**Background**

We run cells in which wax models are milled from blocks, and our own fitters maintain and repair them. Hand-loaded three-axis mills cannot reach undercuts. We need a small six-axis industrial robot arm for the bench, delivered with an air spindle for 3 mm cutters. Stock and finished models stand all round it.

**Goals**

- Carry 3 kg, spindle and bracket included, at 701 mm from the turning axis to the wrist centre. The load's centre of mass may lie 100 mm ahead of the tool face and 50 mm beside its axis.
- Return to a taught point within ±0.05 mm.
- Turn at 160°/s or more on the three main axes and 330°/s or more on the wrist axes.
- Leave a blind sector behind the arm no wider than 25°.
- If control is lost at full speed, the three main axes must stop at the ends of their travel without a broken link.
- Any motor can be changed with the arm on its bench and no other joint dismantled.
- The arm still knows its position after six months without power.
- Bring one air line at 4.9 bar and four signal wires to the upper arm for grippers.

**Constraints**

- 450 arms a year.
- Bench: four M10 threads on a 160 mm square, with low locating fences 100 mm from its centre at the front and on one side.
- Tool face: ISO 9409-1-31.5-4-M5.
- Our control cabinet supplies 200 V, 1 kVA, and 24 V. Its stop circuit cuts the 200 V, and the 24 V for drives and spindle; the arm must then hold its load and the spindle must lose its drive.
- The spindle's air comes by a separate 6 bar hose from the cell roof.
- At most 55 kg with the spindle. It is lifted by a hoist, and must stand unbolted when folded for transport.
- Wax chips and dust, 5 to 40 °C; transport down to −20 °C.

**Design reasoning**

**From the cutter back to the shoulder**

The tool sets the first loads. I put the tool face 80 mm from the wrist centre, so the load's lever is √(180² + 50²) = 187 mm, and 3 kg gives 5.5 N m on the bend and roll axes.

For the reach I set the shoulder 88 mm ahead of the turning axis, then two links of 305 mm, with the forearm 40 mm above the elbow axis: 88 + 305 + √(305² + 40²) = 701 mm. Stretched level, the load alone asks 3 × 9.81 × 0.793 = 23 N m of the shoulder. The arm's own weight asks more: I estimate 87 N m in all, and 34 N m at the elbow. Both are to be measured.

Mass far out is therefore what I fight. A motor on the elbow axis, behind its gear, would also end 76 + 90 = 166 mm from the arm's middle. I put it low in the lower arm instead, with a toothed belt of 175 mm centres, and the covers end at 104 mm.

The wrist has the same problem. A motor straight behind the tool gear is 40 mm square, and the bend gear's face lies 18.5 mm from the middle, so it does not fit. Both wrist motors lie across the forearm. One belt drives the bend gear; the other drives a shaft on the bend axis and a mitre pair to the tool gear. The price is that bending also turns the tool by a fiftieth, which the controller must cancel. The last three axes meet in one point, which keeps the controller's sums simple.

Belts and mitres sit on the fast side, so a strain wave gear divides their play. Torques in N m:

| Axis | Motor, ratio | Needed | Rated / peak |
|---|---|---|---|
| Turn | 400 W, 119 | 99, to reach speed in 0.2 s | 105 / 244 |
| Shoulder | 400 W, 160 | 87 | 87 / 229 |
| Elbow | 200 W, 120 | 34 | 51 / 113 |
| Roll | 100 W, 1.6 × 50 | 5.5 | 8.6 / 26 |
| Bend | 50 W, 80 | 5.5 | 8.6 / 26 |
| Tool | 50 W, 50 | 1.5 | 5.2 / 15.5 |

The turn figure takes about 5.4 kg m² with the arm stretched. The wrist's three rows count the load alone; the wrist itself, about 1.2 kg within 80 mm of its centre, adds at most 0.9 N m. At the shoulder the gear sets the limit: the motor could give 1.27 × 160 × 0.7 = 142 N m. The roll gear has a hollow shaft for the wires, and its large seals take about 0.27 of the 0.49 N m at its input.

The turning axis also carries the arm's tilt, 255 N m at the shoulder's peak. A strain wave gear with a separate slewing ring would do; a cycloidal unit whose own bearings allow 740 N m needs no second bearing, so I take that.

**A fork, because of the wires**

A one-sided lower arm would be lighter, but the elbow gear has no way through it for wires. So the arm is a fork. One cheek is screwed to both gears and has the elbow motor's box cast to it. The other runs on two ball bearings over hollow trunnions. The elbow's trunnion passes the harness through a bush with a 35 mm bore; the shoulder's lets its motor in and out. Four M6 screws in clearance holes close the fork, so the bearings alone place the second cheek.

In the base, 500 mm of loose harness rolls round a 106 mm column on greased PET liners. At the elbow and the roll axis it twists over 300 and 288 mm. A jacketed cable of that size would not take these bends, so the wires stay loose, in braid or a PTFE sleeve. They are tied to the castings or to brackets on them, never to a motor.

The elbow bush is acetal, pressed in by 0.08 mm. At −20 °C it shrinks about 0.16 mm more than the aluminium round it, so a 0.3 mm barb behind the wall holds it.

**Running into the ends**

A 34 mm urethane pad takes 8 kN over 10 mm, which is 40 J. The stretched arm at 210°/s brings ½ × 5.4 × 3.67² = 36 J. Two fixed pads and the 18 mm dog would use up 86 mm of a 97 mm radius, or 51°. Instead the dog pushes a steel slider into one pad or the other, and the blind sector shrinks to 20°. The slider's 72 mm tail runs in a steel cover, which takes the tipping couple off the iron.

The elbow has two such pads in the cable cheek. Its dog is a long arc, struck on its ends: 8000 × 11 / (14.5 × 37² / 6) = 27 MPa at the root, before any notch effect. The shoulder lands on pairs of buffers, 30 J each way.

**Metal for 450 a year**

The links are hollow, with bosses inside. Milling them from solid wastes most of the block, and 450 a year is too few for eleven sets of aluminium die-casting dies. Sand casting suits them, with 1 to 1.5° of draft, 2 mm of stock on the seats, and walls of mostly 6 mm. The six link castings are A356, aged to T6 for the gear screws and stops; the covers stay as cast. The base is grey iron, where weight helps the arm stand. The ring with the turn dog is ductile iron, because it takes the blow.

Shafts and tool flange are C45, turned; input caps and motor flanges are turned aluminium; motor plates and brackets are laser-cut steel. Motors, gears, bearings, belts, seals and connectors are bought.

The spindle lies across the tool axis in a split aluminium clamp, which four M6 screws close over a 2 mm gap. A normally closed valve feeds it.

**Building and mending it**

The turret is built on the bench with the turn drive and the shoulder gear, lowered onto the base and bolted from below. The lower arm follows with the elbow housing already in it; then the cheek, the shoulder motor, the forearm with its wrist, the harnesses, the covers, and last the spindle.

Motors 3 to 6 come out from behind covers. Once the harness beside it is untied, the shoulder motor draws out through its trunnion with its seals and wave generator. Its brake goes with it, as every motor's does, so the links and load which that brake holds must be propped first. The elbow gear's output screws are reached only after the bush has been drawn with a puller.

**Against the brief**

- 3 kg at 701 mm: reach met. The spindle and its bracket take about 2.3 kg of the load, 1.8 in aluminium and 0.5 in bought parts. The shoulder has no continuous margin at full stretch; to be tested. If the measured arm asks more than 87 N m, its links must be lightened or the shoulder gear made a size larger.
- ±0.05 mm: to be tested.
- Speed: met by the ratios, with 180°/s at the slowest main axis and 375°/s at the slowest wrist axis; this asks 4200 to 5000 rpm of the motors, to be tested under load.
- Blind sector: met, 20°.
- Lost control: missed while a drive keeps pushing, and in doubt on the turning axis and the shoulder even without that; otherwise to be tested. The turn pad has only 4 J in hand, while the motor's rotor and the gear's eccentric bring about 6 J at 4200 rpm, by their drawn size and weight. A drive that still pushes with 244 N m adds about 25 J over the pad's 10 mm and overruns it. At the shoulder's rear stop the stretched arm brings about 17 J, its fall 5 J, and the rotor with the wave generator 12 J at 4800 rpm, against the buffers' 30 J. The root of the turn dog may yield at its skin, so both dogs are inspected after a crash. If the shoulder or elbow drive keeps pushing at its peak, the links can touch. A pair of shoulder buffers at its full 10 kN also tips the turning unit with 780 to 880 N m, above its 740. Before release, the pads and buffers of all three axes must be changed to absorb the rotors' energy and the drive's push too before the links touch, and the turn dog to bear its pad's new force, without tipping the turning unit beyond its 740 N m.
- Motor changes: missed on the turning axis. Its motor does not pass the hatch, so the arm is unscrewed through the rear panel's window and lifted off; the base stays bolted down. Met on the other five. The turret must grow round a larger hatch before its patterns are made, and the turning motor must bring its shaft seal out with it, as the shoulder motor does, since its key would tear the lip. The model still lacks both these changes and those to the pads, buffers and turn dog.
- Position without power: met by calculation, 1.2 Ah / 0.2 mA = 250 days. A second battery socket lets a new cell go in before the old one comes out.
- Air line and four wires: met, from the rear panel to the elbow cover; pressure to be tested.
- Bench: met, with four 12 mm holes on the 160 mm square and milled pads 100 mm from the turning axis. Tool face: met, to the standard's pattern: four M5 threads on 31.5 mm, a 40 mm spigot, a 20 mm bore and a 5 mm pin.
- Spindle: met, with an ER8 collet for 3 mm cutters and its own hose from the cell roof; its pressure while cutting is to be tested.
- Supply: the motors' ratings add up to 1.2 kW, so 1 kVA holds only while they do not all work at full power; to be tested. Before release the draw of the hardest move must be worked out, losses included, and the controller made to keep it under 1 kVA.
- Stop: every motor has a spring-applied brake, and the valve shuts and vents the spindle. Holding and run-down are to be tested.
- Mass: 47.4 kg estimated; to be weighed. Two M8 threads on top of the elbow housing take eyebolts for the hoist.
- Standing unbolted: I estimate the folded arm's centre of mass 34 mm ahead of the turning axis, on a foot that reaches 97 mm; to be tested.
- Dust and cold: to be tested.
- Heat: not shown. The motors sit in closed castings, so their temperature in a cell at 40 °C has to be worked out, then measured.

design.py (build123d, millimetres) builds the pieces and their assembly, and ends with product, the parts list, where each made piece names the folder of its shop programs. Its other words: bodies: what moves as one, the first standing still; joins: how the copies of a body hold; joints: a tree, each at 0 in the pose drawn; couples: gears, screws, belts and cables; order: each copy with the way it comes from, and how far; show: about six seconds of the product at work; stands: false if it is held, hung or bolted down; mounted: what a wall, door or bench holds; yearly: how many are made in a year; spec: the ratings, loads, sizes and flows of such a product; drives: what moves each axis; tools: tool points with their payload; harnesses: wires and cables with their ends, holds and runs, cut to length. Part 1 of 5:

FILE: design.py
"""Six-axis bench robot, 3 kg at 701 mm, with an air spindle for milling wax."""

from bisect import bisect
from collections import defaultdict, namedtuple
from contextlib import contextmanager
from functools import cache
from itertools import accumulate
from math import acos, atan2, copysign, cos, degrees, dist, hypot, pi, radians, sin, sqrt, tan

from build123d import *


# ---------------------------------------------------------------- axes
SHOULDER_X, SHOULDER_Z = 88, 315
ARM_LENGTH, ELBOW_OFFSET, FOREARM_LENGTH, WRIST_LENGTH = 305, 40, 305, 80
SHOULDER, ELBOW, ROLL, WRIST, CENTRE = (SHOULDER_X, SHOULDER_Z), (0, ARM_LENGTH), (0, ELBOW_OFFSET), (FOREARM_LENGTH, 0), (0, 0)

# Angles count from the lower arm upright and the forearm level; forward and down is positive.
POSE = {"turn": -11, "shoulder": 4, "elbow": 14, "roll": 56, "bend": 54, "flange": 22}
RANGE = {"turn": (-170, 170), "shoulder": (-45, 150), "elbow": (-190, 58), "roll": (-190, 190), "bend": (-125, 125), "flange": (-360, 360)}
# For transport it is folded to shoulder -20, elbow 20 and bend 90: it then stands unbolted, and hangs level from the elbow's eyebolts.

# ---------------------------------------------------------------- shop standards
DRAFT, POCKET_DRAFT, STOCK = 1.2, 1.5, 2
PLAY, EDGE, LEAD_IN = 0.04, 0.3, 0.5
RIM_EDGE = 0.4  # the castings' cut edges that a hand meets are broken by this much, and small milled pieces are tumbled; drawn square
END_PLAY, FLOAT = 0.2, 0.5  # along the axis: a shaft between its two bearings, and a joint's second bearing in its seat
DRILL_POINT = 140
PITCH = {3: 0.5, 4: 0.7, 5: 0.8, 6: 1, 8: 1.25, 10: 1.5}
TAP_DRILL = {3: 2.5, 4: 3.3, 5: 4.2, 6: 5, 8: 6.8, 10: 8.5}
CLEAR = {3: 3.4, 4: 4.5, 5: 5.5, 6: 6.6, 8: 9}
HEAD = {3: 5.5, 4: 7, 5: 8.5, 6: 10, 8: 13}
HEX_KEY = {3: 2.5, 4: 3, 5: 4, 6: 5, 8: 6}
COUNTERSINK, WASHER, END_WASHER = 9.2, 0.8, {3: (12, 0.8), 4: (16, 1)}

# ---------------------------------------------------------------- bought drives
# Strain wave units in the usual sizes: 25 and 20 with a full cup, 17 with a short cup or a hollow shaft
# The mouth is toothed right up to the input face, so nothing bears in it: inputs are centred on the ground rim or on the ground pilot
Gear = namedtuple("Gear", "flange thick body output length proud case_circle case_screw out_circle out_screw out_count mouth floor cam bore key nose pilot")
GEAR_25 = Gear(107, 10, 86, 67, 46, 4, 96, 5, 42, 8, 8, 60, 33, (5, 22.5), 14, 5, (20, 0), None)
GEAR_20 = Gear(93, 10, 72, 56, 38, 4, 82, 5, 32, 6, 8, 48, 25, (4, 26), 11, 4, (16, 5), (56, 2))
GEAR_17 = Gear(62, 6, 50, 40, 26.5, 2, 56, 3, 32, 3, 8, 44, 17.5, (5, 18.5), 6, 2, (13, 4), (48, 1.2))
Hollow = namedtuple("Hollow", "case case_length output length case_circle out_circle grip shaft bore tail")
HOLLOW_17 = Hollow(62, 18, 80, 38, 52, 72, 14, 22, 17, 24)
# Axis 1 stands on a cycloidal unit whose roller bearings allow 740 N m of tilt; the arm brings 255 at the shoulder's peak
Cycloid = namedtuple("Cycloid", "case case_length output length case_circle case_count out_circle out_count out_depth hub bore")
CYCLOID = Cycloid(110, 52, 88, 61, 100, 12, 69, 14, 12, 30, 14)
CASE_TURN = 22.5  # gears 3 and 5 are turned so that their belts run between the screw heads

Motor = namedtuple("Motor", "square corner flange stator brake encoder cap pilot circle screws neck shoulder shaft end key end_screw socket root mouth")
MOTOR_400 = Motor(60, 80, 6, 62, 24, 21, 46, 50, 70, 4, 15, 13, 14, 30, 5, 5, 101.5, 15, 26)
MOTOR_200 = Motor(60, 80, 6, 48, 24, 18, 46, 50, 70, 4, 15, 7.5, 11, 19, 4, 4, 42, 30, 35)
MOTOR_100 = Motor(40, 54, 5, 54, 20, 14, 36, 30, 46, 2, 10, 6.5, 8, 14.5, 2, 3, 48, 20, 22)
MOTOR_50 = Motor(40, 54, 5, 42, 20, 14, 36, 30, 46, 2, 10, 6.5, 8, 14.5, 2, 3, 36, 20, 22)
MOTOR_PLUG, ENCODER_PLUG = "Micro-Fit 2x4", "JST GH 8"
PLUG = {MOTOR_PLUG: (13.1, 7.1, 6.2), ENCODER_PLUG: (11.4, 4.4, 3.2)}
SOCKET_BOX, POWER_SOCKET_Y, SIGNAL_SOCKET_Y = (27.4, 10), -6.2, 7

# Bore, outside, width
BEARINGS = {"695": (5, 13, 4), "688": (8, 16, 5), "6800": (10, 19, 5), "6902": (15, 28, 7), "6805": (25, 37, 7), "6811": (55, 72, 9),
    "6818": (90, 115, 13)}
KEYWAY = {2: 1, 4: 1.8, 5: 2.3}  # DIN 6885: depth in the hub, by the key's width
KEYSEAT = {2: 1.2, 4: 2.5, 5: 3}  # DIN 6885: depth in the shaft
KEY_LENGTH = {2: 6, 4: 8, 5: 12}

# Shaft, outside and width of the lip seals; behind a pulley the lip runs on a hardened sleeve
MOTOR_SEAL, ELBOW_SEAL, WRIST_SEAL, SLEEVE_LENGTH = (15, 24, 5), (15, 23, 3), (12, 19, 3), 4.5
GREASE_PLUG, FLANGE_PLUG, ACCESS_PLUG = (4, 5), (8, 5), (10, 6)  # every gear has an inlet and an outlet

# Axes 1 to 3 meet urethane, in plain compression, just beyond their ranges
STOPS = {"shoulder": (-46, 151), "elbow": (-190.5, 58.5)}
PAD_D, PAD_LENGTH, PAD_STROKE = 18, 34, 10  # its stroke takes 8 kN, which is 40 J, and swells it to 21.4
PAD_POCKET, POCKET_MILL = 23, 8
BUFFER_D, BUFFER_HEIGHT, BUFFER_STUD, BUFFER_Y = 25, 20, 10, (-14, 14)  # a pair gives 6 mm under 10 kN, which is 30 J

# At zero a 4 mm gauge slides into a slot in both links of a joint; at axis 5 it is a pin, with the wrist bent square
ZERO_KEY, ZERO_DEPTH, ZERO_PIN_R, TURN_ZERO = 4, 2, 35, 60

# ---------------------------------------------------------------- base
FOOT, FOOT_THICK, FOOT_SEAT, FOOT_CORNER, FOOT_HOLES = 194, 12, 10, 17, 160
DATUM, DATUM_WIDTH, FOOT_PINS = 100, 50, [(66, -92), (66, 92), (-60, 85)]
BASE_OUTSIDE = [(95.5, -STOCK), (92.5, 140), (86.5, 149), (86, 173)]
THROAT_R, RIB, RIB_ANGLES = 78, ((12, 8), (84.2, 0)), range(-130, 131, 52)
BASE_INSIDE = [(85, 10), (82.5, 133), (THROAT_R, 143), (THROAT_R, 173)]
BASE_TOP, BASE_FLOOR, COVE = 171, BASE_INSIDE[0][1], 5
COLUMN_D, COLUMN_BORE, DECK_UNDER, DECK_SEAT, DECK = 106, 88, 62, 64, 75
HAND_HOLE = ((56, 38), (0, 36))  # gear 1 is unscrewed through the panel's window, with the base left on its bench
PANEL_X, BOX_WIDTH, BOX_TOP = -102, 134, 170
WINDOW_HALF, WINDOW_Z, PORT_BAY = 48, (14, 137.5), (-57, 94)
STOP_X, STOP_Z, SLIDER_HEIGHT, SLIDER_PLAY = -92, 154.5, 17, 0.2
SLIDER_TAIL, SLIDER_TONGUE = ((5, 72), (-106, 0)), ((24, 16), (-96.5, 0))
SLIDER_NOSE, SLIDER_SHOULDER, SLIDER_TOP = ((9, 10), (-96.8, 0), 1), 171, 180
STOP_COVER, STOP_COVER_CORNER, STOP_COVER_THICK, STOP_COVER_SEAT, STOP_COVER_HOLES = ((127, 29), (0, 155)), 3, 10, 4.5, (113, 16)
LOOP_R, LOOP_ANGLE = 68, 140
LINER_THICK, LINER_Z, LINER_SEAM, LINER_WRAP = 1, (BASE_FLOOR, 168), 230, 359
FLOOR_LINER = (57.5, 76.5), (-140, 128)
TURN_INLET_ANGLE = 240  # gear 1's nipple faces the plug in the base's far wall with axis 1 at -150

PANEL_SIZE, PANEL_MID, PANEL_THICK = (122, 138), 71, 4
MAIN_SOCKETS, CONTACTS, MAIN_CABLE_D = [(-12, 36), (-12, 102)], 42, 14
SOCKET_FLANGE, SOCKET_HOLES, SOCKET_CUTOUT = (93, 43, 4), (83, 32), (65, 35)  # size 10B rectangular connector
HOOD, SOCKET_HEIGHT, HOOD_HEIGHT, GLAND_LENGTH = (73, 43), 27, 52, 26
AIR_INLET, USER_INLET, PORT_DEPTH, SOCKET_DEPTH = (46.5, 105), (46.5, 127), 9, 5  # a socket spanner 23 across goes over either
BATTERY_AT, BATTERY_HOLES = (37.5, 43), [(-22, 0), (22, 0)]
EARTH_AT, BASE_EARTH, FOOT_EARTH = (39, 86), (0, 68), (-60, -88)
BOARD_AT, BOARD_SIZE, BOARD_THICK, BOARD_HOLES, STANDOFF = (-9, 69), (72, 22), 1.6, 62, 8

# ---------------------------------------------------------------- turret
RING_D, RING_Z, RING_BORE, RING_CIRCLE = 180, (172, 194), 150, 161
DOG_REACH, DOG_WIDTH = 102, 18
DOG_BEVEL = 12  # clears the lower arm at its forward stop
TURRET_FOOT_D, TURRET_FOOT_Z, TURRET_FLOOR = 172, 177, 190
HUB_D, MOTOR_BORE, REGISTER = 114, 82, 3
TURN_FLANGE_THICK, TURN_SETBACK = 9, 12
MOTOR_FLANGE_D, MOTOR_FLANGE_THICK, MOTOR_SETBACK = 112, 5, 8
HUB_Z = DECK + CYCLOID.length + TURN_FLANGE_THICK
BARREL_R, BARREL_HALF, WALL = 62, 52, 6
SHOULDER_FACE = 84
SHOULDER_SEAT = SHOULDER_FACE - GEAR_25.length - MOTOR_FLANGE_THICK
SHOULDER_WALL, SHOULDER_BORE = 13, 82.5
SHOULDER_PLUGS, SHOULDER_INLET, SHOULDER_TIE = -45, 45, 225  # round axis 2: the motor's plugs, the grease inlet and the harness
# Height, back, front, half width, fullness
NECK = [(188, -85, 85, 85, 2), (196, -84, 83, 81, 2), (204, -81, 77, 71, 2.4), (216, -79, 73, 60, 3.4), (232, -78, 78, 53, 4.6),
    (256, -77, 100, 50, 5), (286, -76, 124, 50, 5), (316, -75, 134, 50, 5)]
NECK_ROOM = [(TURRET_FLOOR, -77, 70, 67, 2.5), (204, -74, 68, 60, 2.7), (216, -72, 66, 53, 3.4), (232, -71, 70, 47, 4.6), (256, -70, 91, 44, 5),
    (286, -69, 115, 44, 5), (312, -68, 124, 44, 5)]
HATCH_SLOPE, HATCH_LEVEL, HATCH_AT = 37, 229, (119, 0)
HATCH_SIZE, HATCH_WINDOW, HATCH_THICK = (82, 76), (70, 52), 2
FRONT_BUFFER_R, REAR_BUFFER_R, REAR_BUFFER_ANGLE, ANVIL_HALF = 88, 78, 147, 30
TURRET_EARTH, TURRET_EARTH_LEVEL = (100, 18), 215

# ---------------------------------------------------------------- lower arm
ARM_FOOT_R, ARM_HEAD_R, ARM_FRONT, ARM_BLEND = 66, 58, 39, 60
CHEEK_IN, CHEEK_OUT, ARM_HALF = 54, 77, 104
COVER_WALL, ARM_COVER_EDGE, ARM_COVER_SEAT, ARM_SCREW_INSET = 3.5, 12, 89, 4.5
ARM_SCREW_HEIGHTS = (24, 126, 230)
BOX_FRONT = 42
BOX_OUTLINE = [(-16, 68), (BOX_FRONT, 68), (BOX_FRONT, 140), (17, 190), (-51, 190), (-51, 178), (-59.5, 162), (-61.5, 82)]
BOX_ROOM = [(-55, 88), (-28, 88), (-28, 74), (17, 74), (17, 88), (31, 88), (31, 147), (20, 169), (-2, 169), (-2, 184), (-31, 184),
    (-31, 169), (-48, 169), (-53.5, 158)]
MOTOR_WINDOW = [(-43, 94), (-25.5, 94), (-25.5, 78), (3.5, 78), (3.5, 94), (21, 94), (21, 165), (-43, 165)]
BOX_SCREWS = [(-49, 79), (27, 79), (-40, 179), (7, 179)]
FOREARM_RELIEF, RELIEF_DEPTH = [((ARM_FRONT + 4, 206), (ARM_FRONT + 4, 222))], 8  # for the rolled forearm at the elbow's stop
ARM_LUG = [(50, 12.5), (80, 20), (83, 33), (48, 66), (30, 66), (44, 40)]
ARM_WEB, CHEEK_SEAT = 70, 62
ELBOW_FACE = 38
ELBOW_INPUT = ELBOW_FACE + GEAR_20.length
ELBOW_BELT, ELBOW_MOTOR_X = 175, -11
ELBOW_MOTOR = (ELBOW_MOTOR_X, ARM_LENGTH - sqrt(ELBOW_BELT**2 - ELBOW_MOTOR_X**2))
CHEEK_WINDOW, CHEEK_TIES = ((-29, 130), (38, 66)), [(8, 112), (8, 136)]
CHEEK_EARTH, CHEEK_EARTH_SEAT = (-24, 200), -68
PAD_APPROACH, PAD_DEPTH, DOG_WAYS, PAD_BACKING = 20, 19.5, (196, -41), [((60, 78), (-54, 249)), ((100, 56), (10, 242))]
HEAD_BEVEL = 2.5  # on the cable cheek's inner edge, for the root of the elbow's dog

# ---------------------------------------------------------------- elbow housing
ELBOW_HALF, ELBOW_BACK, ELBOW_EDGE = 52, -48, 7
ELBOW_OUTLINE = [(-51.5, -56), (46, -56), (76, -24), (78, 19), (62, 30), (62, 90), (-30, 90), (-51.5, 82)]
ELBOW_ROOM = [(-70, -50), (43, -50), (69, -23), (69, -7), (52, -7), (48, 3), (31.5, 3), (31.5, 82), (-28, 82), (-70, 68)]
ELBOW_CROWN = 26
NOSE_D, NOSE_FACE, BULKHEAD = 94, 73, 33
ROLL_FACE = 78
ROLL_INPUT = ROLL_FACE - HOLLOW_17.length
ELBOW_BOSS, ELBOW_SCREW_SEAT, ELBOW_BORE = 30, 32, 45
ROLL_BELT, ROLL_MOTOR_Y, ROLL_LEDGE = 62.7, -7, 14
ROLL_MOTOR = (ROLL_MOTOR_Y, ELBOW_OFFSET - sqrt(ROLL_BELT**2 - ROLL_MOTOR_Y**2))
ELBOW_DOG_R, ELBOW_DOG_ANGLES, ELBOW_DOG_END, ELBOW_DOG_ROOT, ELBOW_PAD_R = (60.5, 75), (-4, 28), -70, 5, 66
EYEBOLTS, EYEBOLT_PAD = [(44, -14), (44, 14)], ((22, 54), (44, 0), 92)
FITTINGS, FITTING_PAD = [(-16, -14), (-16, 14)], ((16, 54), (-16, 0), 94)
ELBOW_EARTH = (37, 0)
ANCHOR_PADS = [([(-60, 11), (-28, 11), (-28, 20), (-42, 50), (-60, 50)], -34), ([(31, -7), (60, -7), (60, 30), (31, 30)], -28)]
CAP_OUTLINE = [(-10, -57), (-89, -54), (-95, -4), (-84, 38), (-59, 75), (-10, 100)]
CAP_CORNER, CAP_EDGE, CAP_WALL, CAP_SEAT = 28, 18, 4, -60
CAP_SCREWS = [(y, z) for y in (-46.5, 46.5) for z in (-28, 48)]
AIR_OUTLET, USER_OUTLET, PORT_HOLE = (10, 18), (10, -18), 12.4

# ---------------------------------------------------------------- forearm and wrist
FOREARM_ROOT, FOREARM_BACK, FOREARM_FLANGE_D = 75, 84, 90
FOREARM_DEEP, FOREARM_END_R, FOREARM_TAPER_X = 46, 42, 255
FORK_IN, FORK_OUT, FOREARM_HALF = 33, 44, 65
THROAT = [(224, 50), (249, 16), (262, 0)]
FOREARM_COVER_EDGE, FOREARM_COVER_SEAT, FOREARM_SCREW_INSET = 13, 50, 4
ROOT_BAND_X, SERVICE_PAD, PAD_RISE = 130, ((166, 31), (34, 20)), 2.5
BAND_NOTCH, PAD_SCREWS = ((40, 50), (128, 32)), [SERVICE_PAD[0], (108, -33)]
FOREARM_ROOM_X, FOREARM_WINDOW, LEDGE, PLUG_NOTCH = (91, 233), 25, 37, (34, 26)
BEND_FACE, BEND_SCREW_SEAT = 18.5, 14.5
BEND_INPUT = BEND_FACE + GEAR_17.length
FORK_SEAT = BEND_INPUT - GEAR_17.thick
BEND_BELT, FLANGE_BELT = 96, 150
BEND_MOTOR, FLANGE_MOTOR = (FOREARM_LENGTH - BEND_BELT, 0), (FOREARM_LENGTH - FLANGE_BELT, 0)
FOREARM_TIE, FOREARM_EARTH = (205, 21), (178, 32)
SUPPORT_D, SUPPORT_FLANGE, SUPPORT_CIRCLE = 54, 68, 61
WRIST_R, WRIST_HALF, WRIST_NOSE, WRIST_ROOM = 35, 31.5, 40, 38.5
TRUNNION_D, TRUNNION_SEAT, TRUNNION_CIRCLE = 52, 27.5, 45
FLANGE_INPUT, NOSE_RING_D = 43, 65
MITRE_TEETH, MITRE_MODULE, MITRE_FACE, MITRE_BACK, MITRE_BORE, MITRE_HUB, MITRE_SCREW = 20, 1, 5, 20, 6, 16, 16
GREASE_PLUGS, GREASE_SEAT = [(4, 6), (4, -12)], 33
TOOL_SPIGOT, TOOL_BORE, TOOL_BORE_DEPTH, TOOL_CIRCLE, TOOL_PIN = 40, 20, 6, 31.5, 5  # ISO 9409-1-31.5-4-M5

# ---------------------------------------------------------------- harness brackets
BRACKET_THICK, BRACKET_BEND = 2, 2
TONGUE_LENGTH, TONGUE_WIDTH, TONGUE_TIE = 22, 10, 16
TONGUE_R, TONGUE_SEAT, TONGUE_HOLES = 37.5, -43, [(17, -6), (17, 6)]
POST_LEAN, POST_GAP, POST_HOLES = 205, 4, [(36, -5.5), (36, 5.5)]
HANGER_WIDTH, HANGER_DROP, HANGER_NECK, HANGER_BAR, HANGER_HOLES = 20, 56, 14, 6, [(10, -6), (10, 6)]
TAB_DROP, TAB_HOLES, ELBOW_TIE = 21, [(13, -6), (13, 6)], (23.5, 18)
SADDLE_HEIGHT, SADDLE_SEAT, TIE_SLOT = 7, 2, (7, 5)

# ---------------------------------------------------------------- spindle and its bracket
ADAPTER_D, ADAPTER_LENGTH, ADAPTER_CIRCLE, ADAPTER_SEAT = 66, 32, 52, 8
TOOL_PLATE, TOOL_PLATE_SEAT = (120, 98, 12), 6
CLAMP_AT, CLAMP_SIZE, CLAMP_CORNER = (-20, 0), (76, 78), 8
SPINDLE_HEIGHT, SPINDLE_D, CLAMP_GAP, CLAMP_TOP, CLAMP_SEAT = 72, 20, 2, 124, 94
SPINDLE_TAIL, SPINDLE_NOSE, SPINDLE_NUT, SPINDLE_END, CUTTER_TIP, CUTTER_D = 40, -62, -100, -112, -142, 3
SPINDLE_COLLAR, SADDLE_SCREW_SEAT = 24, 52
COLLET_D, COLLET_TAPER, COLLET_THREAD, COLLET_MOUTH = 8, 8, 10, SPINDLE_END + 3.5  # ER8, with an M10 x 0.75 nut
VALVE_AT, VALVE_SIZE, VALVE_HOLES, VALVE_PORT, VALVE_STUB = (19, 104), (24, 44, 50), [(-7.5, -12), (-7.5, 12)], 12, 6
HOSE_D, HOSE_TIE = 12, (-16, 112)


# ================================================================ features
class Side(namedtuple("Side", "u v w out")):
    """A side that is worked on: points lie along u and v, levels along w, and out says which way it faces."""

    def at(self, point, level):
        return Plane(Vector(self.u) * point[0] + Vector(self.v) * point[1] + Vector(self.w) * level, self.u, Vector(self.w) * self.out)

    def sheet(self, level):
        return Plane(Vector(self.w) * level, self.u, Vector(self.u).cross(Vector(self.v)))


def tilted(angle):
    c, s = cos(radians(angle)), sin(radians(angle))
    return Side((c, 0, s), (0, 1, 0), (-s, 0, c), 1)


X, Y, Z = (1, 0, 0), (0, 1, 0), (0, 0, 1)
TOP, BOTTOM = Side(X, Y, Z, 1), Side(X, Y, Z, -1)
FAR, NEAR = Side(X, Z, Y, 1), Side(X, Z, Y, -1)
FRONT, BACK = Side(Y, Z, X, 1), Side(Y, Z, X, -1)
SLOPE = tilted(HATCH_SLOPE)
STANDING = (Align.CENTER, Align.CENTER, Align.MIN)
HANGING = (Align.CENTER, Align.CENTER, Align.MAX)

Flat = namedtuple("Flat", "name side level at size rise corner", defaults=(STOCK + 2, 0))
Seat = namedtuple("Seat", "name side d top floor at cored fit lead_in", defaults=(CENTRE, 0, False, True))
Spigot = namedtuple("Spigot", "name side d top floor around at fit", defaults=(CENTRE, True))
Register = namedtuple("Register", Spigot._fields, defaults=(CENTRE, False))  # a groove round a hub, whose outer wall fits
Slots = namedtuple("Slots", "name side width top floor lines")
Bevel = namedtuple("Bevel", "name side d top depth at angles")  # falls at 45 degrees outward from a diameter, along an arc
Holes = namedtuple("Holes", "name side kind d top depth points")
Round = namedtuple("Round", "start outside inside bell", defaults=((), 0))  # steps of (diameter, up to z); the radius of the bore's mouths


def polar(r, angle, at=CENTRE):
    return at[0] + r * cos(radians(angle)), at[1] + r * sin(radians(angle))


def circle(d, count=8, at=CENTRE, turn=0):
    """Evenly spaced points that straddle the first axis, unless they are turned."""
    return [polar(d / 2, (k + 0.5) * 360 / count + turn, at) for k in range(count)]


def corners(size, at=CENTRE):
    return [(at[0] + i * size[0] / 2, at[1] + j * size[1] / 2) for i in (-1, 1) for j in (-1, 1)]


def pocket_lanes(start, angle, length, width=PAD_POCKET, mill=POCKET_MILL):
    """The passes of a small end mill that make a square-ended pocket."""
    side = (width - mill) / 2
    lanes = [tuple(polar(v, angle + 90, polar(u, angle, start)) for u in (mill / 2, length - mill / 2)) for v in (0, side, -side)]
    return lanes + list(zip(*lanes[1:]))


def zero_slot(side, level, angle, inner, outer, at=CENTRE):
    return Slots("zero slot", side, ZERO_KEY, level, level - side.out * ZERO_DEPTH, [(polar(inner, angle, at), polar(outer, angle, at))])


def outline(points, corner=0, inset=0):
    with BuildSketch() as sketch:
        with BuildLine():
            Polyline(*points, close=True)
        make_face()
        if inset:
            offset(amount=-inset, kind=Kind.INTERSECTION)
        if corner:
            fillet(sketch.vertices(), corner)
    return sketch.sketch


def oblong(size, at=CENTRE, corner=0):
    with BuildSketch() as sketch, Locations(at):
        RectangleRounded(size[0], size[1], corner) if corner else Rectangle(size[0], size[1])
    return sketch.sketch


def discs(d, points=(CENTRE,)):
    with BuildSketch() as sketch, Locations(*points):
        Circle(d / 2)
    return sketch.sketch


def sector(radii, angles, corner):
    with BuildSketch() as sketch:
        with BuildLine():
            inner, outer = [CenterArc(CENTRE, r, angles[0], angles[1] - angles[0]) for r in radii]
            Line(inner @ 0, outer @ 0)
            Line(inner @ 1, outer @ 1)
        make_face()
        fillet(sketch.vertices(), corner)
    return sketch.sketch


def slots(width, lines):
    with BuildSketch() as sketch:
        for a, b in lines:
            with Locations(((a[0] + b[0]) / 2, (a[1] + b[1]) / 2)):
                SlotCenterToCenter(dist(a, b), width, rotation=degrees(atan2(b[1] - a[1], b[0] - a[0])))
    return sketch.sketch


def prism(sketch, side, start, end, draft=0, edge=0):
    """A sketch extruded from one level to another; draft narrows it on the way, edge rounds its far end."""
    way = Vector(side.w) * copysign(1, end - start)
    with BuildPart() as part:
        for face in (side.sheet(start) * sketch).faces():
            extrude(face if face.normal_at().dot(way) > 0 else -face, abs(end - start))
        if draft:
            walls = [face for face in part.faces() if abs(face.normal_at().dot(way)) < 0.01]
            add([solid.draft([f for f in solid.faces() if f in walls], Plane(Vector(side.w) * start, z_dir=way), draft) for solid in part.solids()],
                mode=Mode.REPLACE)
        if edge:
            fillet(part.edges().group_by(Axis((0, 0, 0), way))[-1], edge)
    return part.part


def parted(sketch, side, half, edge=0):
    """A body that is drafted both ways from the parting."""
    with BuildPart() as part:
        for way in (1, -1):
            add(prism(sketch, side, 0, way * half, DRAFT, edge))
    return part.part


def spun(points, corner=0):
    """An outline of (radius, z) revolved about Z."""
    with BuildPart() as part:
        with BuildSketch(Plane.XZ) as section:
            add(outline(points))
            if corner:
                fillet([v for v in section.vertices() if v.X > 0], corner)
        revolve(axis=Axis.Z)
    return part.part


def contour(start, steps, outward):
    """The (radius, z) line of turned steps, with every outer corner chamfered."""
    points = []
    for k, (d, end) in enumerate(steps):
        r = d / 2
        before, after = (min(EDGE, round(outward * (d - steps[j][0]) / 4, 1)) if 0 <= j < len(steps) else EDGE for j in (k - 1, k + 1))
        points += [(r - outward * before, start), (r, start + before)] if before > 0 else [(r, start)]
        points += [(r, end - after), (r - outward * after, end)] if after > 0 else [(r, end)]
        start = end
    return points


def turned(shape):
    inside = contour(shape.start, shape.inside, -1) or [(0, shape.start), (0, shape.outside[-1][1])]
    return spun(contour(shape.start, shape.outside, 1) + inside[::-1])


def drilling(hole):
    """Diameter and full depth of the drill that goes first."""
    if hole.kind == "tapped":
        return TAP_DRILL[hole.d], hole.depth + 3 * PITCH[hole.d]
    if hole.kind == "tapped through":
        return TAP_DRILL[hole.d], hole.depth + 2 * PITCH[hole.d]
    if hole.kind == "reamed":
        return hole.d - 0.2, hole.depth + 1
    return hole.d, hole.depth


def cutters(cut):
    """The solids that a machined feature takes away."""
    if isinstance(cut, Flat):
        return [prism(oblong(cut.size, cut.at, cut.corner), cut.side, cut.level, cut.level + cut.side.out * cut.rise)]
    if isinstance(cut, Slots):
        return [prism(slots(cut.width, cut.lines), cut.side, cut.floor, cut.top + cut.side.out)]
    r = cut.d / 2
    if isinstance(cut, Bevel):
        ring = cut.side.at(cut.at, cut.top) * spun([(r - 1, 1), (r + cut.depth, -cut.depth), (r + 2 * cut.depth + 1, 1)])
        return [ring & prism(Pos(cut.at) * sector((r / 2, 2 * r), cut.angles, 1), cut.side, cut.top - r, cut.top + r)]
    if isinstance(cut, Holes):
        drill, deep = drilling(cut)
        point = 0 if cut.kind == "flat" else drill / 2 / tan(radians(DRILL_POINT / 2))
        mouth = [(COUNTERSINK / 2, 1), (COUNTERSINK / 2, 0), (r, r - COUNTERSINK / 2)] if cut.kind == "countersunk" else [(r, 1)]
        pilot = [(drill / 2, -cut.depth), (drill / 2, -deep)] if drill < cut.d else []
        tool = spun([(0, 1), *mouth, (r, -cut.depth), *pilot, (0, -deep - point)])
        return [cut.side.at(p, cut.top) * tool for p in cut.points]
    depth = abs(cut.top - cut.floor)
    if isinstance(cut, Seat):
        mouth = [(r + LEAD_IN, 1), (r + LEAD_IN, 0), (r, -LEAD_IN)] if cut.fit and cut.lead_in else [(r, 1)]
        section = [(0, 1), *mouth, (r, -depth), (0, -depth)]
    else:
        mouth = [(r - LEAD_IN, 1), (r - LEAD_IN, 0), (r, -LEAD_IN)] if cut.fit else [(r, 1)]
        section = [*mouth, (r, -depth), (cut.around / 2, -depth), (cut.around / 2, 1)]
    return [cut.side.at(cut.at, cut.top) * spun(section)]


def machine(cuts):
    """Takes the features from the part that is being built, one by one."""
    for cut in cuts:
        add(cutters(cut), mode=Mode.SUBTRACT)


# ================================================================ base
PANEL_SCREWS = [(-54, 9), (-54, 69), (-54, 133), (54, 9), (54, 47), (54, 85)]
WINDOW = [(-WINDOW_HALF, WINDOW_Z[0]), (WINDOW_HALF, WINDOW_Z[0]), (WINDOW_HALF, WINDOW_Z[1]), (PORT_BAY[0], WINDOW_Z[1]), PORT_BAY,
    (-WINDOW_HALF, PORT_BAY[1])]
PANEL_PASS = [((PANEL_X - 10, -80), (PANEL_X - 10, 80))]
STOP_COVER_SCREWS = corners(STOP_COVER_HOLES, STOP_COVER[1])
STOP_RUN, SLIDER_WAY = SLIDER_TONGUE[0][1] + 2 * PAD_LENGTH, SLIDER_NOSE[1][0] + SLIDER_NOSE[0][0] / 2 + SLIDER_PLAY
ACCESS_AT, ACCESS_SEAT = (0, HUB_Z - TURN_FLANGE_THICK / 2), 89
FOOT_BOLTS, BASE_TIE = corners((FOOT_HOLES, FOOT_HOLES)), polar(LOOP_R, LOOP_ANGLE)
BASE_CUTS = [
    Flat("mounting face", BOTTOM, 0, CENTRE, (230, 220)),
    Holes("foot bolts", BOTTOM, "drilled", 12, 0, FOOT_THICK + 1, FOOT_BOLTS),
    Holes("6 H7 locating holes", BOTTOM, "reamed", 6, 0, FOOT_THICK + 1, FOOT_PINS[:2]),
    Holes("12 H7 locating hole", BOTTOM, "reamed", 12, 0, FOOT_THICK + 3, FOOT_PINS[2:]),
    Holes("tie saddle", BOTTOM, "tapped through", 4, 0, BASE_FLOOR, [BASE_TIE]),
    Seat("gear screw seat", BOTTOM, CYCLOID.out_circle + 13, DECK_UNDER - 1, DECK_SEAT),
    Flat("rim", TOP, BASE_TOP, CENTRE, (180, 180)),
    Seat("column top", TOP, COLUMN_D + 4, DECK + 3 + STOCK, DECK + 3),
    Seat("gear pilot", TOP, CYCLOID.output, DECK + 3, DECK, fit=True),
    Holes("gear screws", TOP, "drilled", CLEAR[6], DECK, DECK - DECK_UNDER, circle(CYCLOID.out_circle, CYCLOID.out_count)),
    Holes("grease outlet", TOP, "tapped through", GREASE_PLUG[0], DECK, DECK - DECK_UNDER, [CENTRE]),
    zero_slot(TOP, BASE_TOP, TURN_ZERO, 82, 90),
    Slots("slider's way", TOP, 20, BOX_TOP, STOP_Z + SLIDER_HEIGHT / 2, [tuple((SLIDER_WAY - 10, y) for y in (-19, 19))]),
    Slots("access plug's seat", TOP, 20, ACCESS_AT[1] + 10, ACCESS_AT[1] - 8, [tuple((x, ACCESS_SEAT + 10) for x in (-30, 30))]),
    Holes("access plug", FAR, "tapped through", ACCESS_PLUG[0], ACCESS_SEAT, ACCESS_SEAT - THROAT_R + 1, [ACCESS_AT]),
    Holes("bolt seats", TOP, "flat", 22, FOOT_THICK + 1, FOOT_THICK + 1 - FOOT_SEAT, FOOT_BOLTS),
    Holes("outer earth screw", BOTTOM, "tapped through", 4, 0, FOOT_THICK, [FOOT_EARTH]),
    Slots("panel face, lower half", BOTTOM, 20, 0, BOX_TOP / 2 + 1, PANEL_PASS),
    Slots("panel face, upper half", TOP, 20, BOX_TOP, BOX_TOP / 2, PANEL_PASS),
    Holes("earth screw", BACK, "tapped", 4, -COLUMN_D / 2, 7.5, [BASE_EARTH]),
    Holes("panel screws", BACK, "tapped", 4, PANEL_X, 9, [(-u, z) for u, z in PANEL_SCREWS]),
    Holes("stop cover screws", BACK, "tapped", 5, PANEL_X, 13, STOP_COVER_SCREWS),
    Slots("datum pads", BOTTOM, 20, 0, FOOT_THICK + 1, [((DATUM + 10, -DATUM_WIDTH), (DATUM + 10, DATUM_WIDTH)),
        ((-DATUM_WIDTH, -DATUM - 10), (DATUM_WIDTH, -DATUM - 10))]),
]


@cache
def base_form():
    with BuildPart() as form:
        with BuildSketch(Plane.XZ) as wall:
            add(outline([(0, -STOCK), *BASE_OUTSIDE, (0, BASE_TOP + STOCK)]))
            fillet(wall.vertices().filter_by_position(Axis.Y, FOOT_THICK, BOX_TOP), 8)
        revolve(axis=Axis.Z)
        add(prism(oblong((70, BOX_WIDTH), (PANEL_X + 30, 0), 5), TOP, -STOCK, BOX_TOP, DRAFT, 3))
        with BuildSketch(mode=Mode.PRIVATE) as foot:
            RectangleRounded(FOOT, FOOT, FOOT_CORNER)
            add(oblong((20, DATUM_WIDTH), (DATUM + STOCK - 10, 0), 3))
            add(oblong((DATUM_WIDTH, 20), (0, 10 - DATUM - STOCK), 3))
        add(prism(foot.sketch, TOP, -STOCK, FOOT_THICK, DRAFT))
        with BuildSketch(Plane.XZ, mode=Mode.PRIVATE) as cove:
            toe = BASE_OUTSIDE[0][0] - 0.6 + COVE
            add(outline([(0, 0), (toe, 0), (toe, FOOT_THICK + COVE - 1), (0, FOOT_THICK + COVE - 1)]))
            add(discs(2 * COVE, [(toe, FOOT_THICK + COVE - 0.1)]), mode=Mode.SUBTRACT)
        add(revolve(cove.sketch, Axis.Z, mode=Mode.PRIVATE) & prism(foot.sketch, TOP, -STOCK, FOOT_THICK + COVE, DRAFT))
    return form.part


@cache
def base_room():
    """The ring-shaped trough in which the harness rolls, and the connector box behind it."""
    column_top = DECK + 3 + STOCK
    with BuildPart() as room:
        add(spun([(0, column_top), (COLUMN_D / 2, column_top), (COLUMN_D / 2, BASE_FLOOR), *BASE_INSIDE[:-1], (BASE_INSIDE[-1][0], BASE_TOP + 10),
            (0, BASE_TOP + 10)], 4))
        add([Rot(0, 0, angle) * prism(oblong(*RIB, 2), TOP, 0, BASE_TOP) for angle in RIB_ANGLES], mode=Mode.SUBTRACT)
        add(prism(outline(WINDOW, 4), BACK, -58, PANEL_X - 10))
        add(prism(oblong(*HAND_HOLE, 10), BACK, -20, -60) - column_room())
        add(prism(oblong((STOP_RUN, PAD_POCKET), (0, STOP_Z), 3), BACK, PANEL_X - 10, STOP_X + PAD_POCKET / 2, edge=2)
            - prism(discs(2 * (THROAT_R + 5)), TOP, 0, BASE_TOP))
    return room.part


def column_room():
    return prism(discs(COLUMN_BORE), TOP, -STOCK, DECK_UNDER, POCKET_DRAFT, 3)


def make_base():
    with BuildPart() as base:
        add(base_form())
        add([base_room(), column_room()], mode=Mode.SUBTRACT)
        machine(BASE_CUTS)
    return base.part


# The ring's dog pushes the slider's tongue into one pad or the other, so that axis 1 keeps its 340 degrees and still has 10 mm to stop in.
# The blow lies above the pads: the long tail takes that couple into the steel cover, 2.5 kN at each end, and the iron bears only the pad.
SLIDER_Z = STOP_Z - SLIDER_HEIGHT / 2, STOP_Z + SLIDER_HEIGHT / 2
SLIDER_NECK = (SLIDER_NOSE[0][0], SLIDER_TONGUE[0][1]), SLIDER_NOSE[1]
GUIDE_MILL = 6
GUIDE_LENGTH = SLIDER_TAIL[0][1] + 2 * PAD_STROKE + GUIDE_MILL + 2
GUIDE_DEPTH = PANEL_X - SLIDER_TAIL[1][0] + SLIDER_TAIL[0][0] / 2 + SLIDER_PLAY
STOP_COVER_CUTS = [
    Slots("slider's guide", BOTTOM, GUIDE_MILL, 0, GUIDE_DEPTH,
        pocket_lanes((-GUIDE_LENGTH / 2, STOP_Z), 0, GUIDE_LENGTH, SLIDER_HEIGHT + SLIDER_PLAY, GUIDE_MILL)),
    Holes("counterbores", TOP, "flat", 9.5, STOP_COVER_THICK, STOP_COVER_THICK - STOP_COVER_SEAT, STOP_COVER_SCREWS),
    Holes("screws", TOP, "drilled", CLEAR[5], STOP_COVER_SEAT, STOP_COVER_SEAT + 0.1, STOP_COVER_SCREWS),
]


def make_stop_slider():
    with BuildPart() as slider:
        with BuildSketch(Plane.XY.offset(SLIDER_Z[0])) as plan:
            add(oblong(*SLIDER_TAIL))
            add(oblong(*SLIDER_TONGUE))
            fillet(plan.vertices().group_by(Axis.X)[1].sort_by(Axis.Y)[1:3], POCKET_MILL / 2)
        extrude(amount=SLIDER_HEIGHT)
        add(prism(oblong(*SLIDER_NECK), TOP, SLIDER_Z[1], SLIDER_SHOULDER))
        add(prism(oblong(*SLIDER_NOSE), TOP, SLIDER_SHOULDER, SLIDER_TOP))
    return slider.part


def make_stop_cover():
    with BuildPart() as cover:
        extrude(oblong(*STOP_COVER, STOP_COVER_CORNER), STOP_COVER_THICK, dir=Z)
        machine(STOP_COVER_CUTS)
    return cover.part


# The liner's openings, for the panel's wires and for the grease gun: angles clockwise from the seam, and heights
LINER_OPENINGS = [((LINER_SEAM - angle - half, LINER_SEAM - angle + half), heights)
    for angle, half, heights in ((180, 40, (BASE_FLOOR, 111)), (90, 5, (ACCESS_AT[1] - 7, ACCESS_AT[1] + 7)))]


def make_trough_liner():
    """The harness rolls on this greased sleeve, which the base's throat and ribs hold round"""
    with BuildPart() as liner:
        for k, ((start, end), (low, high)) in enumerate([((0, LINER_WRAP), LINER_Z), *LINER_OPENINGS]):
            with BuildSketch(Plane.XZ.rotated((0, 0, -end))), Locations((THROAT_R, low)):
                Rectangle(LINER_THICK, high - low, align=(Align.MAX, Align.MIN))
            revolve(axis=Axis.Z, revolution_arc=end - start, mode=Mode.SUBTRACT if k else Mode.ADD)
    return liner.part


def floor_liner_flat():
    return sector(*FLOOR_LINER, 3)


def make_floor_liner():
    return sheet_piece(floor_liner_flat(), LINER_THICK)


# ================================================================ turret
RING_SCREWS = circle(RING_CIRCLE, 6)
RING_CUTS = [
    Flat("underside", BOTTOM, RING_Z[0], (6, 0), (210, 190)),
    Holes("screws", BOTTOM, "countersunk", CLEAR[4], RING_Z[0], TURRET_FOOT_Z - RING_Z[0] + 0.5, RING_SCREWS),
    zero_slot(BOTTOM, RING_Z[0], TURN_ZERO, 82, 94),
    Seat("turret seat", TOP, TURRET_FOOT_D, RING_Z[1], TURRET_FOOT_Z, cored=RING_BORE - 2),
]


def stop_ring_form():
    with BuildPart() as form:
        with BuildSketch(mode=Mode.PRIVATE) as plan:
            Circle(RING_D / 2 + 0.5)
            add(oblong((DOG_REACH, DOG_WIDTH), (DOG_REACH / 2, 0), 2))
            fillet(plan.vertices().filter_by_position(Axis.X, 0, RING_D / 2 + 1), 3)
        add(prism(plan.sketch, TOP, RING_Z[0] - STOCK, RING_Z[1], DRAFT))
        heel, toe = RING_D / 2 + 1, DOG_REACH + 1
        add(prism(outline([(heel, RING_Z[1]), (toe, RING_Z[1] - DOG_BEVEL), (toe, RING_Z[1])]), FAR, -20, 20), mode=Mode.SUBTRACT)
        add(prism(discs(TURRET_FOOT_D - 2 * STOCK), TOP, RING_Z[1], TURRET_FOOT_Z + STOCK, POCKET_DRAFT, 3), mode=Mode.SUBTRACT)
        add(prism(discs(RING_BORE), TOP, TURRET_FOOT_Z + STOCK, RING_Z[0] - STOCK, POCKET_DRAFT), mode=Mode.SUBTRACT)
    return form.part


def make_stop_ring():
    """Closes the gap over the base and carries the dog of axis 1's stop."""
    with BuildPart() as ring:
        add(stop_ring_form())
        machine(RING_CUTS)
    return ring.part


def neck_section(z, back, front, half, full, count=36):
    """A full oval whose two halves lean in from the parting."""
    mid, reach, lean = (back + front) / 2, (front - back) / 2, half * tan(radians(2 * DRAFT))
    fuller = lambda v: copysign(abs(v) ** (2 / full), v)
    turns = [k * pi / 400 - pi / 2 for k in range(801)]
    fine = [Vector(mid + (reach - lean * abs(fuller(sin(t)))) * fuller(cos(t)), half * fuller(sin(t)), z) for t in turns]
    run = [0, *accumulate((b - a).length for a, b in zip(fine, fine[1:]))]
    spots = [(bisect(run, s := run[-1] * k / count) - 1, s) for k in range(count)]
    points = [fine[i] + (fine[i + 1] - fine[i]) * ((s - run[i]) / (run[i + 1] - run[i])) for i, s in spots]
    return Face(Wire([Edge.make_spline(points, periodic=True, parameters=list(range(count + 1)))]))


def neck(rows, count=14):
    """A loft through evenly spaced sections on smooth curves through the rows."""
    steps = [hypot(b[0] - a[0], b[3] - a[3]) for a, b in zip(rows, rows[1:])]
    rates = [[(v - u) / h for u, v in zip(a, b)] for a, b, h in zip(rows, rows[1:], steps)]
    slopes = [rates[0], *([2 * p * q / (p + q) if p * q > 0 else 0 for p, q in zip(a, b)] for a, b in zip(rates, rates[1:])), rates[-1]]
    run, sections = [0, *accumulate(steps)], []
    for i in range(count):
        s = run[-1] * i / (count - 1)
        k = min(bisect(run, s), len(steps)) - 1
        t, h = (s - run[k]) / steps[k], steps[k]
        weights = ((1 + 2 * t) * (1 - t) ** 2, t * t * (3 - 2 * t), t * (1 - t) ** 2 * h, t * t * (t - 1) * h)
        sections.append(neck_section(*(sum(w * v for w, v in zip(weights, values))
            for values in zip(rows[k], rows[k + 1], slopes[k], slopes[k + 1]))))
    with BuildPart() as part:
        loft(sections)
    return part.part


def on_slope(u, level, slope=SLOPE):
    point = slope.at((u, 0), level).origin
    return point.X, point.Z


HATCH_SCREWS = [(HATCH_AT[0] + u, v) for u in (-34, 0, 34) for v in (-32, 32)]
# The arm's motor box lands on two buffers on the neck's front; leaning back, its own two buffers land on the anvil
CHEST = tilted(90 - STOPS["shoulder"][1])
CHEST_U, CHEST_LEVEL = (Vector(axis).dot(Vector(SHOULDER_X, 0, SHOULDER_Z)) + shift
    for axis, shift in ((CHEST.u, FRONT_BUFFER_R), (CHEST.w, -BOX_FRONT - BUFFER_HEIGHT + 1)))
FRONT_BUFFERS = [(CHEST_U, y) for y in BUFFER_Y]
ANVIL = [polar(r, REAR_BUFFER_ANGLE - STOPS["shoulder"][0], SHOULDER) for r in (BARREL_R - 3, REAR_BUFFER_R + BUFFER_D / 2 + 3)]
TURRET_HANGER = Rot(0, 0, LOOP_ANGLE) * Pos(HUB_D / 2 + 1, 0, TURRET_FOOT_Z) * Rot(180, 0, 0)
SHOULDER_TRUNNION = -CHEEK_IN - BEARINGS["6818"][2]
# Gear 2's grease goes in on the barrel, through the motor flange to the wave generator, and out at the middle of the arm's boss
INLET, INLET_Y = tilted(SHOULDER_INLET - 90), SHOULDER_SEAT - SHOULDER_WALL / 2
INLET_U, INLET_LEVEL = (Vector(axis).dot(Vector(SHOULDER_X, 0, SHOULDER_Z)) + shift for axis, shift in ((INLET.u, 0), (INLET.w, BARREL_R)))


def on_tongue(points):
    """Points of the harness bracket's foot, in the turret's side view."""
    return [polar(v, SHOULDER_TIE + 90, polar(TONGUE_R + u, SHOULDER_TIE, SHOULDER)) for u, v in points]

TURRET_CUTS = [
    Flat("hub face", BOTTOM, HUB_Z, CENTRE, (124, 124), 5),
    Spigot("foot face", BOTTOM, HUB_D + 2, TURRET_FOOT_Z - 4, TURRET_FOOT_Z, TURRET_FOOT_D + 8, fit=False),
    Spigot("ring seat", BOTTOM, TURRET_FOOT_D - 0.2, TURRET_FOOT_Z, RING_Z[1] + 2, TURRET_FOOT_D + 8),
    Seat("motor 1 bore", BOTTOM, MOTOR_BORE, HUB_Z, TURRET_FLOOR + 1, cored=MOTOR_BORE - 2 * STOCK, fit=True),
    Slots("harness way", BOTTOM, 20, TURRET_FOOT_Z - 2 * STOCK - 1, TURRET_FLOOR + 1, [(polar(LOOP_R + 0.5, 182), polar(LOOP_R + 0.5, 200))]),
    Holes("gear 1 screws", BOTTOM, "tapped", 5, HUB_Z, 12, circle(CYCLOID.case_circle, CYCLOID.case_count)),
    Holes("ring screws", BOTTOM, "tapped", 4, TURRET_FOOT_Z, 8.5, RING_SCREWS),
    Holes("hanger screws", BOTTOM, "tapped", 3, TURRET_FOOT_Z, 8, [tuple((TURRET_HANGER * Pos(*p)).position)[:2] for p in HANGER_HOLES]),
    Seat("barrel face", FAR, 2 * BARREL_R + 4, BARREL_HALF + STOCK, BARREL_HALF, SHOULDER, GEAR_25.flange),
    Seat("gear 2 recess", FAR, MOTOR_FLANGE_D + 1, BARREL_HALF, SHOULDER_SEAT, SHOULDER, MOTOR_BORE - 2 * STOCK),
    Seat("motor 2 mouth", FAR, MOTOR_BORE, SHOULDER_SEAT, SHOULDER_SEAT - 1.2 * LEAD_IN, SHOULDER, MOTOR_BORE - 2 * STOCK, True),
    Holes("gear 2 screws", FAR, "tapped through", 5, SHOULDER_SEAT, SHOULDER_WALL, circle(GEAR_25.case_circle, at=SHOULDER)),
    Holes("grease mouth", FAR, "drilled", TAP_DRILL[5], SHOULDER_SEAT, SHOULDER_WALL / 2 + 2.5, [polar(GEAR_25.case_circle / 2, SHOULDER_INLET, SHOULDER)]),
    Holes("grease way", INLET, "drilled", TAP_DRILL[4], INLET_LEVEL, BARREL_R - GEAR_25.case_circle / 2, [(INLET_U, INLET_Y)]),
    Holes("grease inlet", INLET, "tapped", GREASE_PLUG[0], INLET_LEVEL, 7, [(INLET_U, INLET_Y)]),
    zero_slot(FAR, BARREL_HALF, 0, 54, 66, SHOULDER),
    Flat("trunnion end", NEAR, SHOULDER_TRUNNION, SHOULDER, (100, 100)),
    Spigot("bearing seat", NEAR, BEARINGS["6818"][0], SHOULDER_TRUNNION, -CHEEK_IN, 102, SHOULDER),
    Seat("motor 2 way", NEAR, SHOULDER_BORE, SHOULDER_TRUNNION, WALL - BARREL_HALF, SHOULDER, SHOULDER_BORE - 2 * STOCK, True),
    Seat("motor 2 pilot", NEAR, MOTOR_BORE, SHOULDER_SEAT - SHOULDER_WALL - 1, SHOULDER_SEAT + 1, SHOULDER, MOTOR_BORE - 2 * STOCK, True, False),
    Holes("bracket screws", NEAR, "countersunk", CLEAR[4], -BARREL_HALF, BARREL_HALF + TONGUE_SEAT + 1, on_tongue(TONGUE_HOLES)),
    Flat("hatch face", SLOPE, HATCH_LEVEL, HATCH_AT, (90, 120)),
    Holes("hatch screws", SLOPE, "tapped", 4, HATCH_LEVEL, 11, HATCH_SCREWS),
    Holes("earth seat", SLOPE, "flat", 12, TURRET_EARTH_LEVEL + 1, 1, [TURRET_EARTH]),
    Holes("earth screw", SLOPE, "tapped", 4, TURRET_EARTH_LEVEL, 7.5, [TURRET_EARTH]),
    Slots("buffer seat", CHEST, BUFFER_D + 2, CHEST_LEVEL + 8, CHEST_LEVEL, [((CHEST_U, -ANVIL_HALF), (CHEST_U, ANVIL_HALF))]),
    Holes("buffers", CHEST, "tapped", 6, CHEST_LEVEL, BUFFER_STUD + 1, FRONT_BUFFERS),
]


def chest_pad(top, bottom):
    """The side view of the boss under the front buffers, between two levels."""
    half = BUFFER_D / 2 + 0.5
    return outline([on_slope(CHEST_U + u, CHEST_LEVEL + w, CHEST) for u, w in ((-half, top), (half, top), (half, bottom), (-half, bottom))], 3)


@cache
def turret_form():
    pad_end, foot_r = HATCH_AT[0] + HATCH_SIZE[0] / 2, TURRET_FOOT_D / 2 + STOCK
    side_view = [(-120, 170), (170, 170), (170, 340), on_slope(250, HATCH_LEVEL - 5), on_slope(pad_end + 10, HATCH_LEVEL - 5),
        on_slope(pad_end, HATCH_LEVEL + 3), on_slope(30, HATCH_LEVEL + 3)]
    with BuildPart() as form:
        add(neck(NECK))
        add(parted(outline(side_view), FAR, 100), mode=Mode.INTERSECT)
        for r, under in ((HUB_D / 2, HUB_Z - 2 * STOCK), (foot_r, TURRET_FOOT_Z - 2 * STOCK)):
            add(spun([(0, under - 1), (r, under - 1), (r, RING_Z[1] - 0.5), (0, RING_Z[1] + r / 15)]) & parted(oblong((200, 80),
                (0, under + 40)), FAR, 100))
        barrel = discs(2 * BARREL_R + 1, [SHOULDER])
        add(prism(barrel, FAR, 0, BARREL_HALF + STOCK, DRAFT) + prism(barrel, FAR, 0, -BARREL_HALF, DRAFT, 1.5))
        add(prism(discs(97, [SHOULDER]), FAR, 1 - BARREL_HALF, SHOULDER_TRUNNION - STOCK, DRAFT))
        add(parted(outline([*ANVIL, on_slope(pad_end + 2, HATCH_LEVEL - 10), (ANVIL[0][0], ANVIL[0][1] - 20)], 3), FAR, ANVIL_HALF, 2))
        add(parted(chest_pad(STOCK + 0.5, -8), FAR, ANVIL_HALF - 4, 2))
    return form.part


@cache
def turret_room():
    pad_end, wall = HATCH_AT[0] + HATCH_SIZE[0] / 2, SHOULDER_SEAT - SHOULDER_WALL
    side_view = [(-120, 170), (170, 170), (170, 330), on_slope(250, HATCH_LEVEL - 12), on_slope(pad_end + 8, HATCH_LEVEL - 12),
        on_slope(pad_end - 2, HATCH_LEVEL - 8), on_slope(30, HATCH_LEVEL - 8)]
    bore, recess = MOTOR_BORE / 2 - STOCK, MOTOR_FLANGE_D / 2 - STOCK
    with BuildPart() as room:
        add(neck(NECK_ROOM))
        add(prism(outline(side_view), FAR, -100, 100), mode=Mode.INTERSECT)
        add(prism(discs(2 * BARREL_R - 2, [SHOULDER]), FAR, wall, 60), mode=Mode.SUBTRACT)
        add(prism(chest_pad(1, -18), FAR, -ANVIL_HALF, ANVIL_HALF), mode=Mode.SUBTRACT)
        add(prism(slots(14, [(TURRET_EARTH, (TURRET_EARTH[0], 60))]), SLOPE, TURRET_EARTH_LEVEL - 12, TURRET_EARTH_LEVEL + 0.5), mode=Mode.SUBTRACT)
        add(FAR.at(SHOULDER, 0) * spun([(0, -75), (SHOULDER_BORE / 2 - STOCK, -75), (SHOULDER_BORE / 2 - STOCK, -50), (BARREL_R - 7, -41),
            (BARREL_R - 7, wall), (bore, wall), (bore, SHOULDER_SEAT + STOCK), (recess, SHOULDER_SEAT + STOCK), (recess, 60), (0, 60)]))
        add(prism(outline(on_tongue([(6, -15), (27, -15), (27, 15), (6, 15)]), 3), FAR, -60, TONGUE_SEAT), mode=Mode.SUBTRACT)
        add(prism(discs(2 * bore), TOP, HUB_Z - 10, TURRET_FLOOR + 5))
        add(prism(oblong(HATCH_WINDOW, HATCH_AT, 8), SLOPE, HATCH_LEVEL - 14, HATCH_LEVEL + 8))
    return room.part


def make_turret():
    with BuildPart() as turret:
        add(turret_form())
        add(turret_room(), mode=Mode.SUBTRACT)
        machine(TURRET_CUTS)
    return turret.part


# ================================================================ lower arm
def arm_outline(inset=0):
    """Two round ends, a straight back and a waisted front."""
    foot, head, front = ARM_FOOT_R - inset, ARM_HEAD_R - inset, ARM_FRONT - inset
    back = 180 - degrees(atan2(ARM_FOOT_R - ARM_HEAD_R, sqrt(ARM_LENGTH**2 - (ARM_FOOT_R - ARM_HEAD_R) ** 2)))
    low, high = (degrees(acos((ARM_FRONT + ARM_BLEND) / (r + ARM_BLEND))) for r in (ARM_FOOT_R, ARM_HEAD_R))
    waist = (front, polar(ARM_FOOT_R + ARM_BLEND, low)[1]), (front, polar(ARM_HEAD_R + ARM_BLEND, -high, ELBOW)[1])
    with BuildSketch() as sketch:
        with BuildLine():
            ThreePointArc(polar(foot, back), (0, -foot), polar(foot, low))
            RadiusArc(polar(foot, low), waist[0], ARM_BLEND + inset)
            Line(*waist)
            RadiusArc(waist[1], polar(head, -high, ELBOW), ARM_BLEND + inset)
            ThreePointArc(polar(head, -high, ELBOW), polar(head, 90, ELBOW), polar(head, back, ELBOW))
            Line(polar(head, back, ELBOW), polar(foot, back))
        make_face()
    return sketch.sketch


def arm_cover_screws():
    """Each screw's place, and the angle at which its notch opens."""
    foot = ARM_FOOT_R - ARM_SCREW_INSET
    low = 90 - degrees(acos(ARM_SCREW_HEIGHTS[0] / foot))
    back = [((z * (ARM_FOOT_R - ARM_HEAD_R) / ARM_LENGTH - foot, z), 180) for z in ARM_SCREW_HEIGHTS]
    front = [((ARM_FRONT - ARM_SCREW_INSET, z), 0) for z in ARM_SCREW_HEIGHTS[1:]]
    return [((0, -foot), -90), (polar(foot, low), low), *front, (polar(ARM_HEAD_R - ARM_SCREW_INSET, 90, ELBOW), 90), *back[::-1]]


def scalloped(sketch, bosses, blend=3):
    """A pocket's outline, less the bosses that stand in from its wall."""
    with BuildSketch() as pocket:
        add(sketch)
        smooth = [tuple(v) for v in pocket.vertices() + bosses.vertices()]
        add(bosses, mode=Mode.SUBTRACT)
        fillet([v for v in pocket.vertices() if min(dist(tuple(v), p) for p in smooth) > 0.01], blend)
    return pocket.sketch


ARM_NOTCHES = [(point, polar(12, angle, point)) for point, angle in arm_cover_screws()]
ARM_SCREWS = [point for point, _ in ARM_NOTCHES]
Plate = namedtuple("Plate", "motor size thick slots slide")
ELBOW_PLATE = Plate(MOTOR_200, (104, 66), 4, corners((90, 54)), 0)
ROLL_PLATE = Plate(MOTOR_50, (64, 42), 4, [(-26.5, -9), (26.5, -9)], 90)
WRIST_PLATE = Plate(MOTOR_50, (73, 42), 4, [(-31, 0), (31, 0)], 90)
ELBOW_SEAT = ELBOW_INPUT - GEAR_20.thick
SHOULDER_CUP, SHOULDER_BOSS, SHOULDER_BOSS_TOP = GEAR_25.body + 4, 100, 91
BOX_DRAFT = 1
HEEL_EDGE = [polar(BUFFER_HEIGHT - CHEEK_IN * tan(radians(BOX_DRAFT)), REAR_BUFFER_ANGLE - 90, polar(REAR_BUFFER_R + u, REAR_BUFFER_ANGLE))
    for u in (15, -15)]
HEEL_TURN = Rot(0, -REAR_BUFFER_ANGLE, 0) * Rot(BOX_DRAFT, 0, 0)
HEEL = Side(*(tuple(axis.direction) for axis in (HEEL_TURN.x_axis, HEEL_TURN.y_axis, HEEL_TURN.z_axis)), 1)
REAR_BUFFERS = [(REAR_BUFFER_R, y) for y in BUFFER_Y]
LOWER_ARM_CUTS = [
    Flat("joint face", NEAR, -CHEEK_IN, (-12, 120), (120, 146)),
    Holes("cheek screws", NEAR, "tapped", 6, -CHEEK_IN, 14, BOX_SCREWS),
    Seat("room for gear 2's screws", NEAR, GEAR_25.flange + 3, CHEEK_IN, CHEEK_IN + STOCK, cored=SHOULDER_BOSS - 2),
    Seat("gear 2 cup", NEAR, SHOULDER_CUP, ARM_WEB - 1, SHOULDER_FACE - 3),
    Seat("gear 2 pilot", NEAR, GEAR_25.output, SHOULDER_FACE - 3, SHOULDER_FACE, fit=True),
    Seat("gear 3 pilot", NEAR, GEAR_20.body, CHEEK_IN - 1, ELBOW_SEAT + 1, ELBOW, GEAR_20.body - 6, True, False),
    zero_slot(NEAR, CHEEK_IN, 0, 52, 68),
    zero_slot(NEAR, CHEEK_IN, 90, 50, 62, ELBOW),
    Slots("forearm relief", NEAR, 20, CHEEK_IN, CHEEK_IN + RELIEF_DEPTH, FOREARM_RELIEF),
    Flat("boss face", FAR, SHOULDER_BOSS_TOP, CENTRE, (110, 110)),
    Flat("cover face", FAR, CHEEK_OUT, (0, 211), (140, 314)),
    Spigot("cover face round the boss", FAR, SHOULDER_BOSS + 1, CHEEK_OUT + STOCK, CHEEK_OUT, 170, fit=False),
    Holes("gear 2 screws", FAR, "drilled", CLEAR[8], SHOULDER_BOSS_TOP, 8, circle(GEAR_25.out_circle)),
    Holes("grease outlet", FAR, "tapped through", GREASE_PLUG[0], SHOULDER_BOSS_TOP, 13, [CENTRE]),
    Seat("gear 3 recess", FAR, GEAR_20.flange + 1, CHEEK_OUT, ELBOW_SEAT, ELBOW, GEAR_20.body - 6),
    Seat("gear 3 mouth", FAR, GEAR_20.body + 1, ELBOW_SEAT, ELBOW_SEAT - 1, ELBOW, GEAR_20.body - 6),
    Holes("gear 3 screws", FAR, "tapped through", 5, ELBOW_SEAT, ELBOW_SEAT - CHEEK_IN, circle(GEAR_20.case_circle, 8, ELBOW, CASE_TURN)),
    Holes("motor plate screws", FAR, "tapped", 4, CHEEK_OUT, 9, corners((54, 90), ELBOW_MOTOR)),
    Holes("cover screws", FAR, "tapped", 4, CHEEK_OUT, 10, ARM_SCREWS),
    Holes("buffers", HEEL, "tapped", 6, -BUFFER_HEIGHT, BUFFER_STUD + 1, REAR_BUFFERS),
]
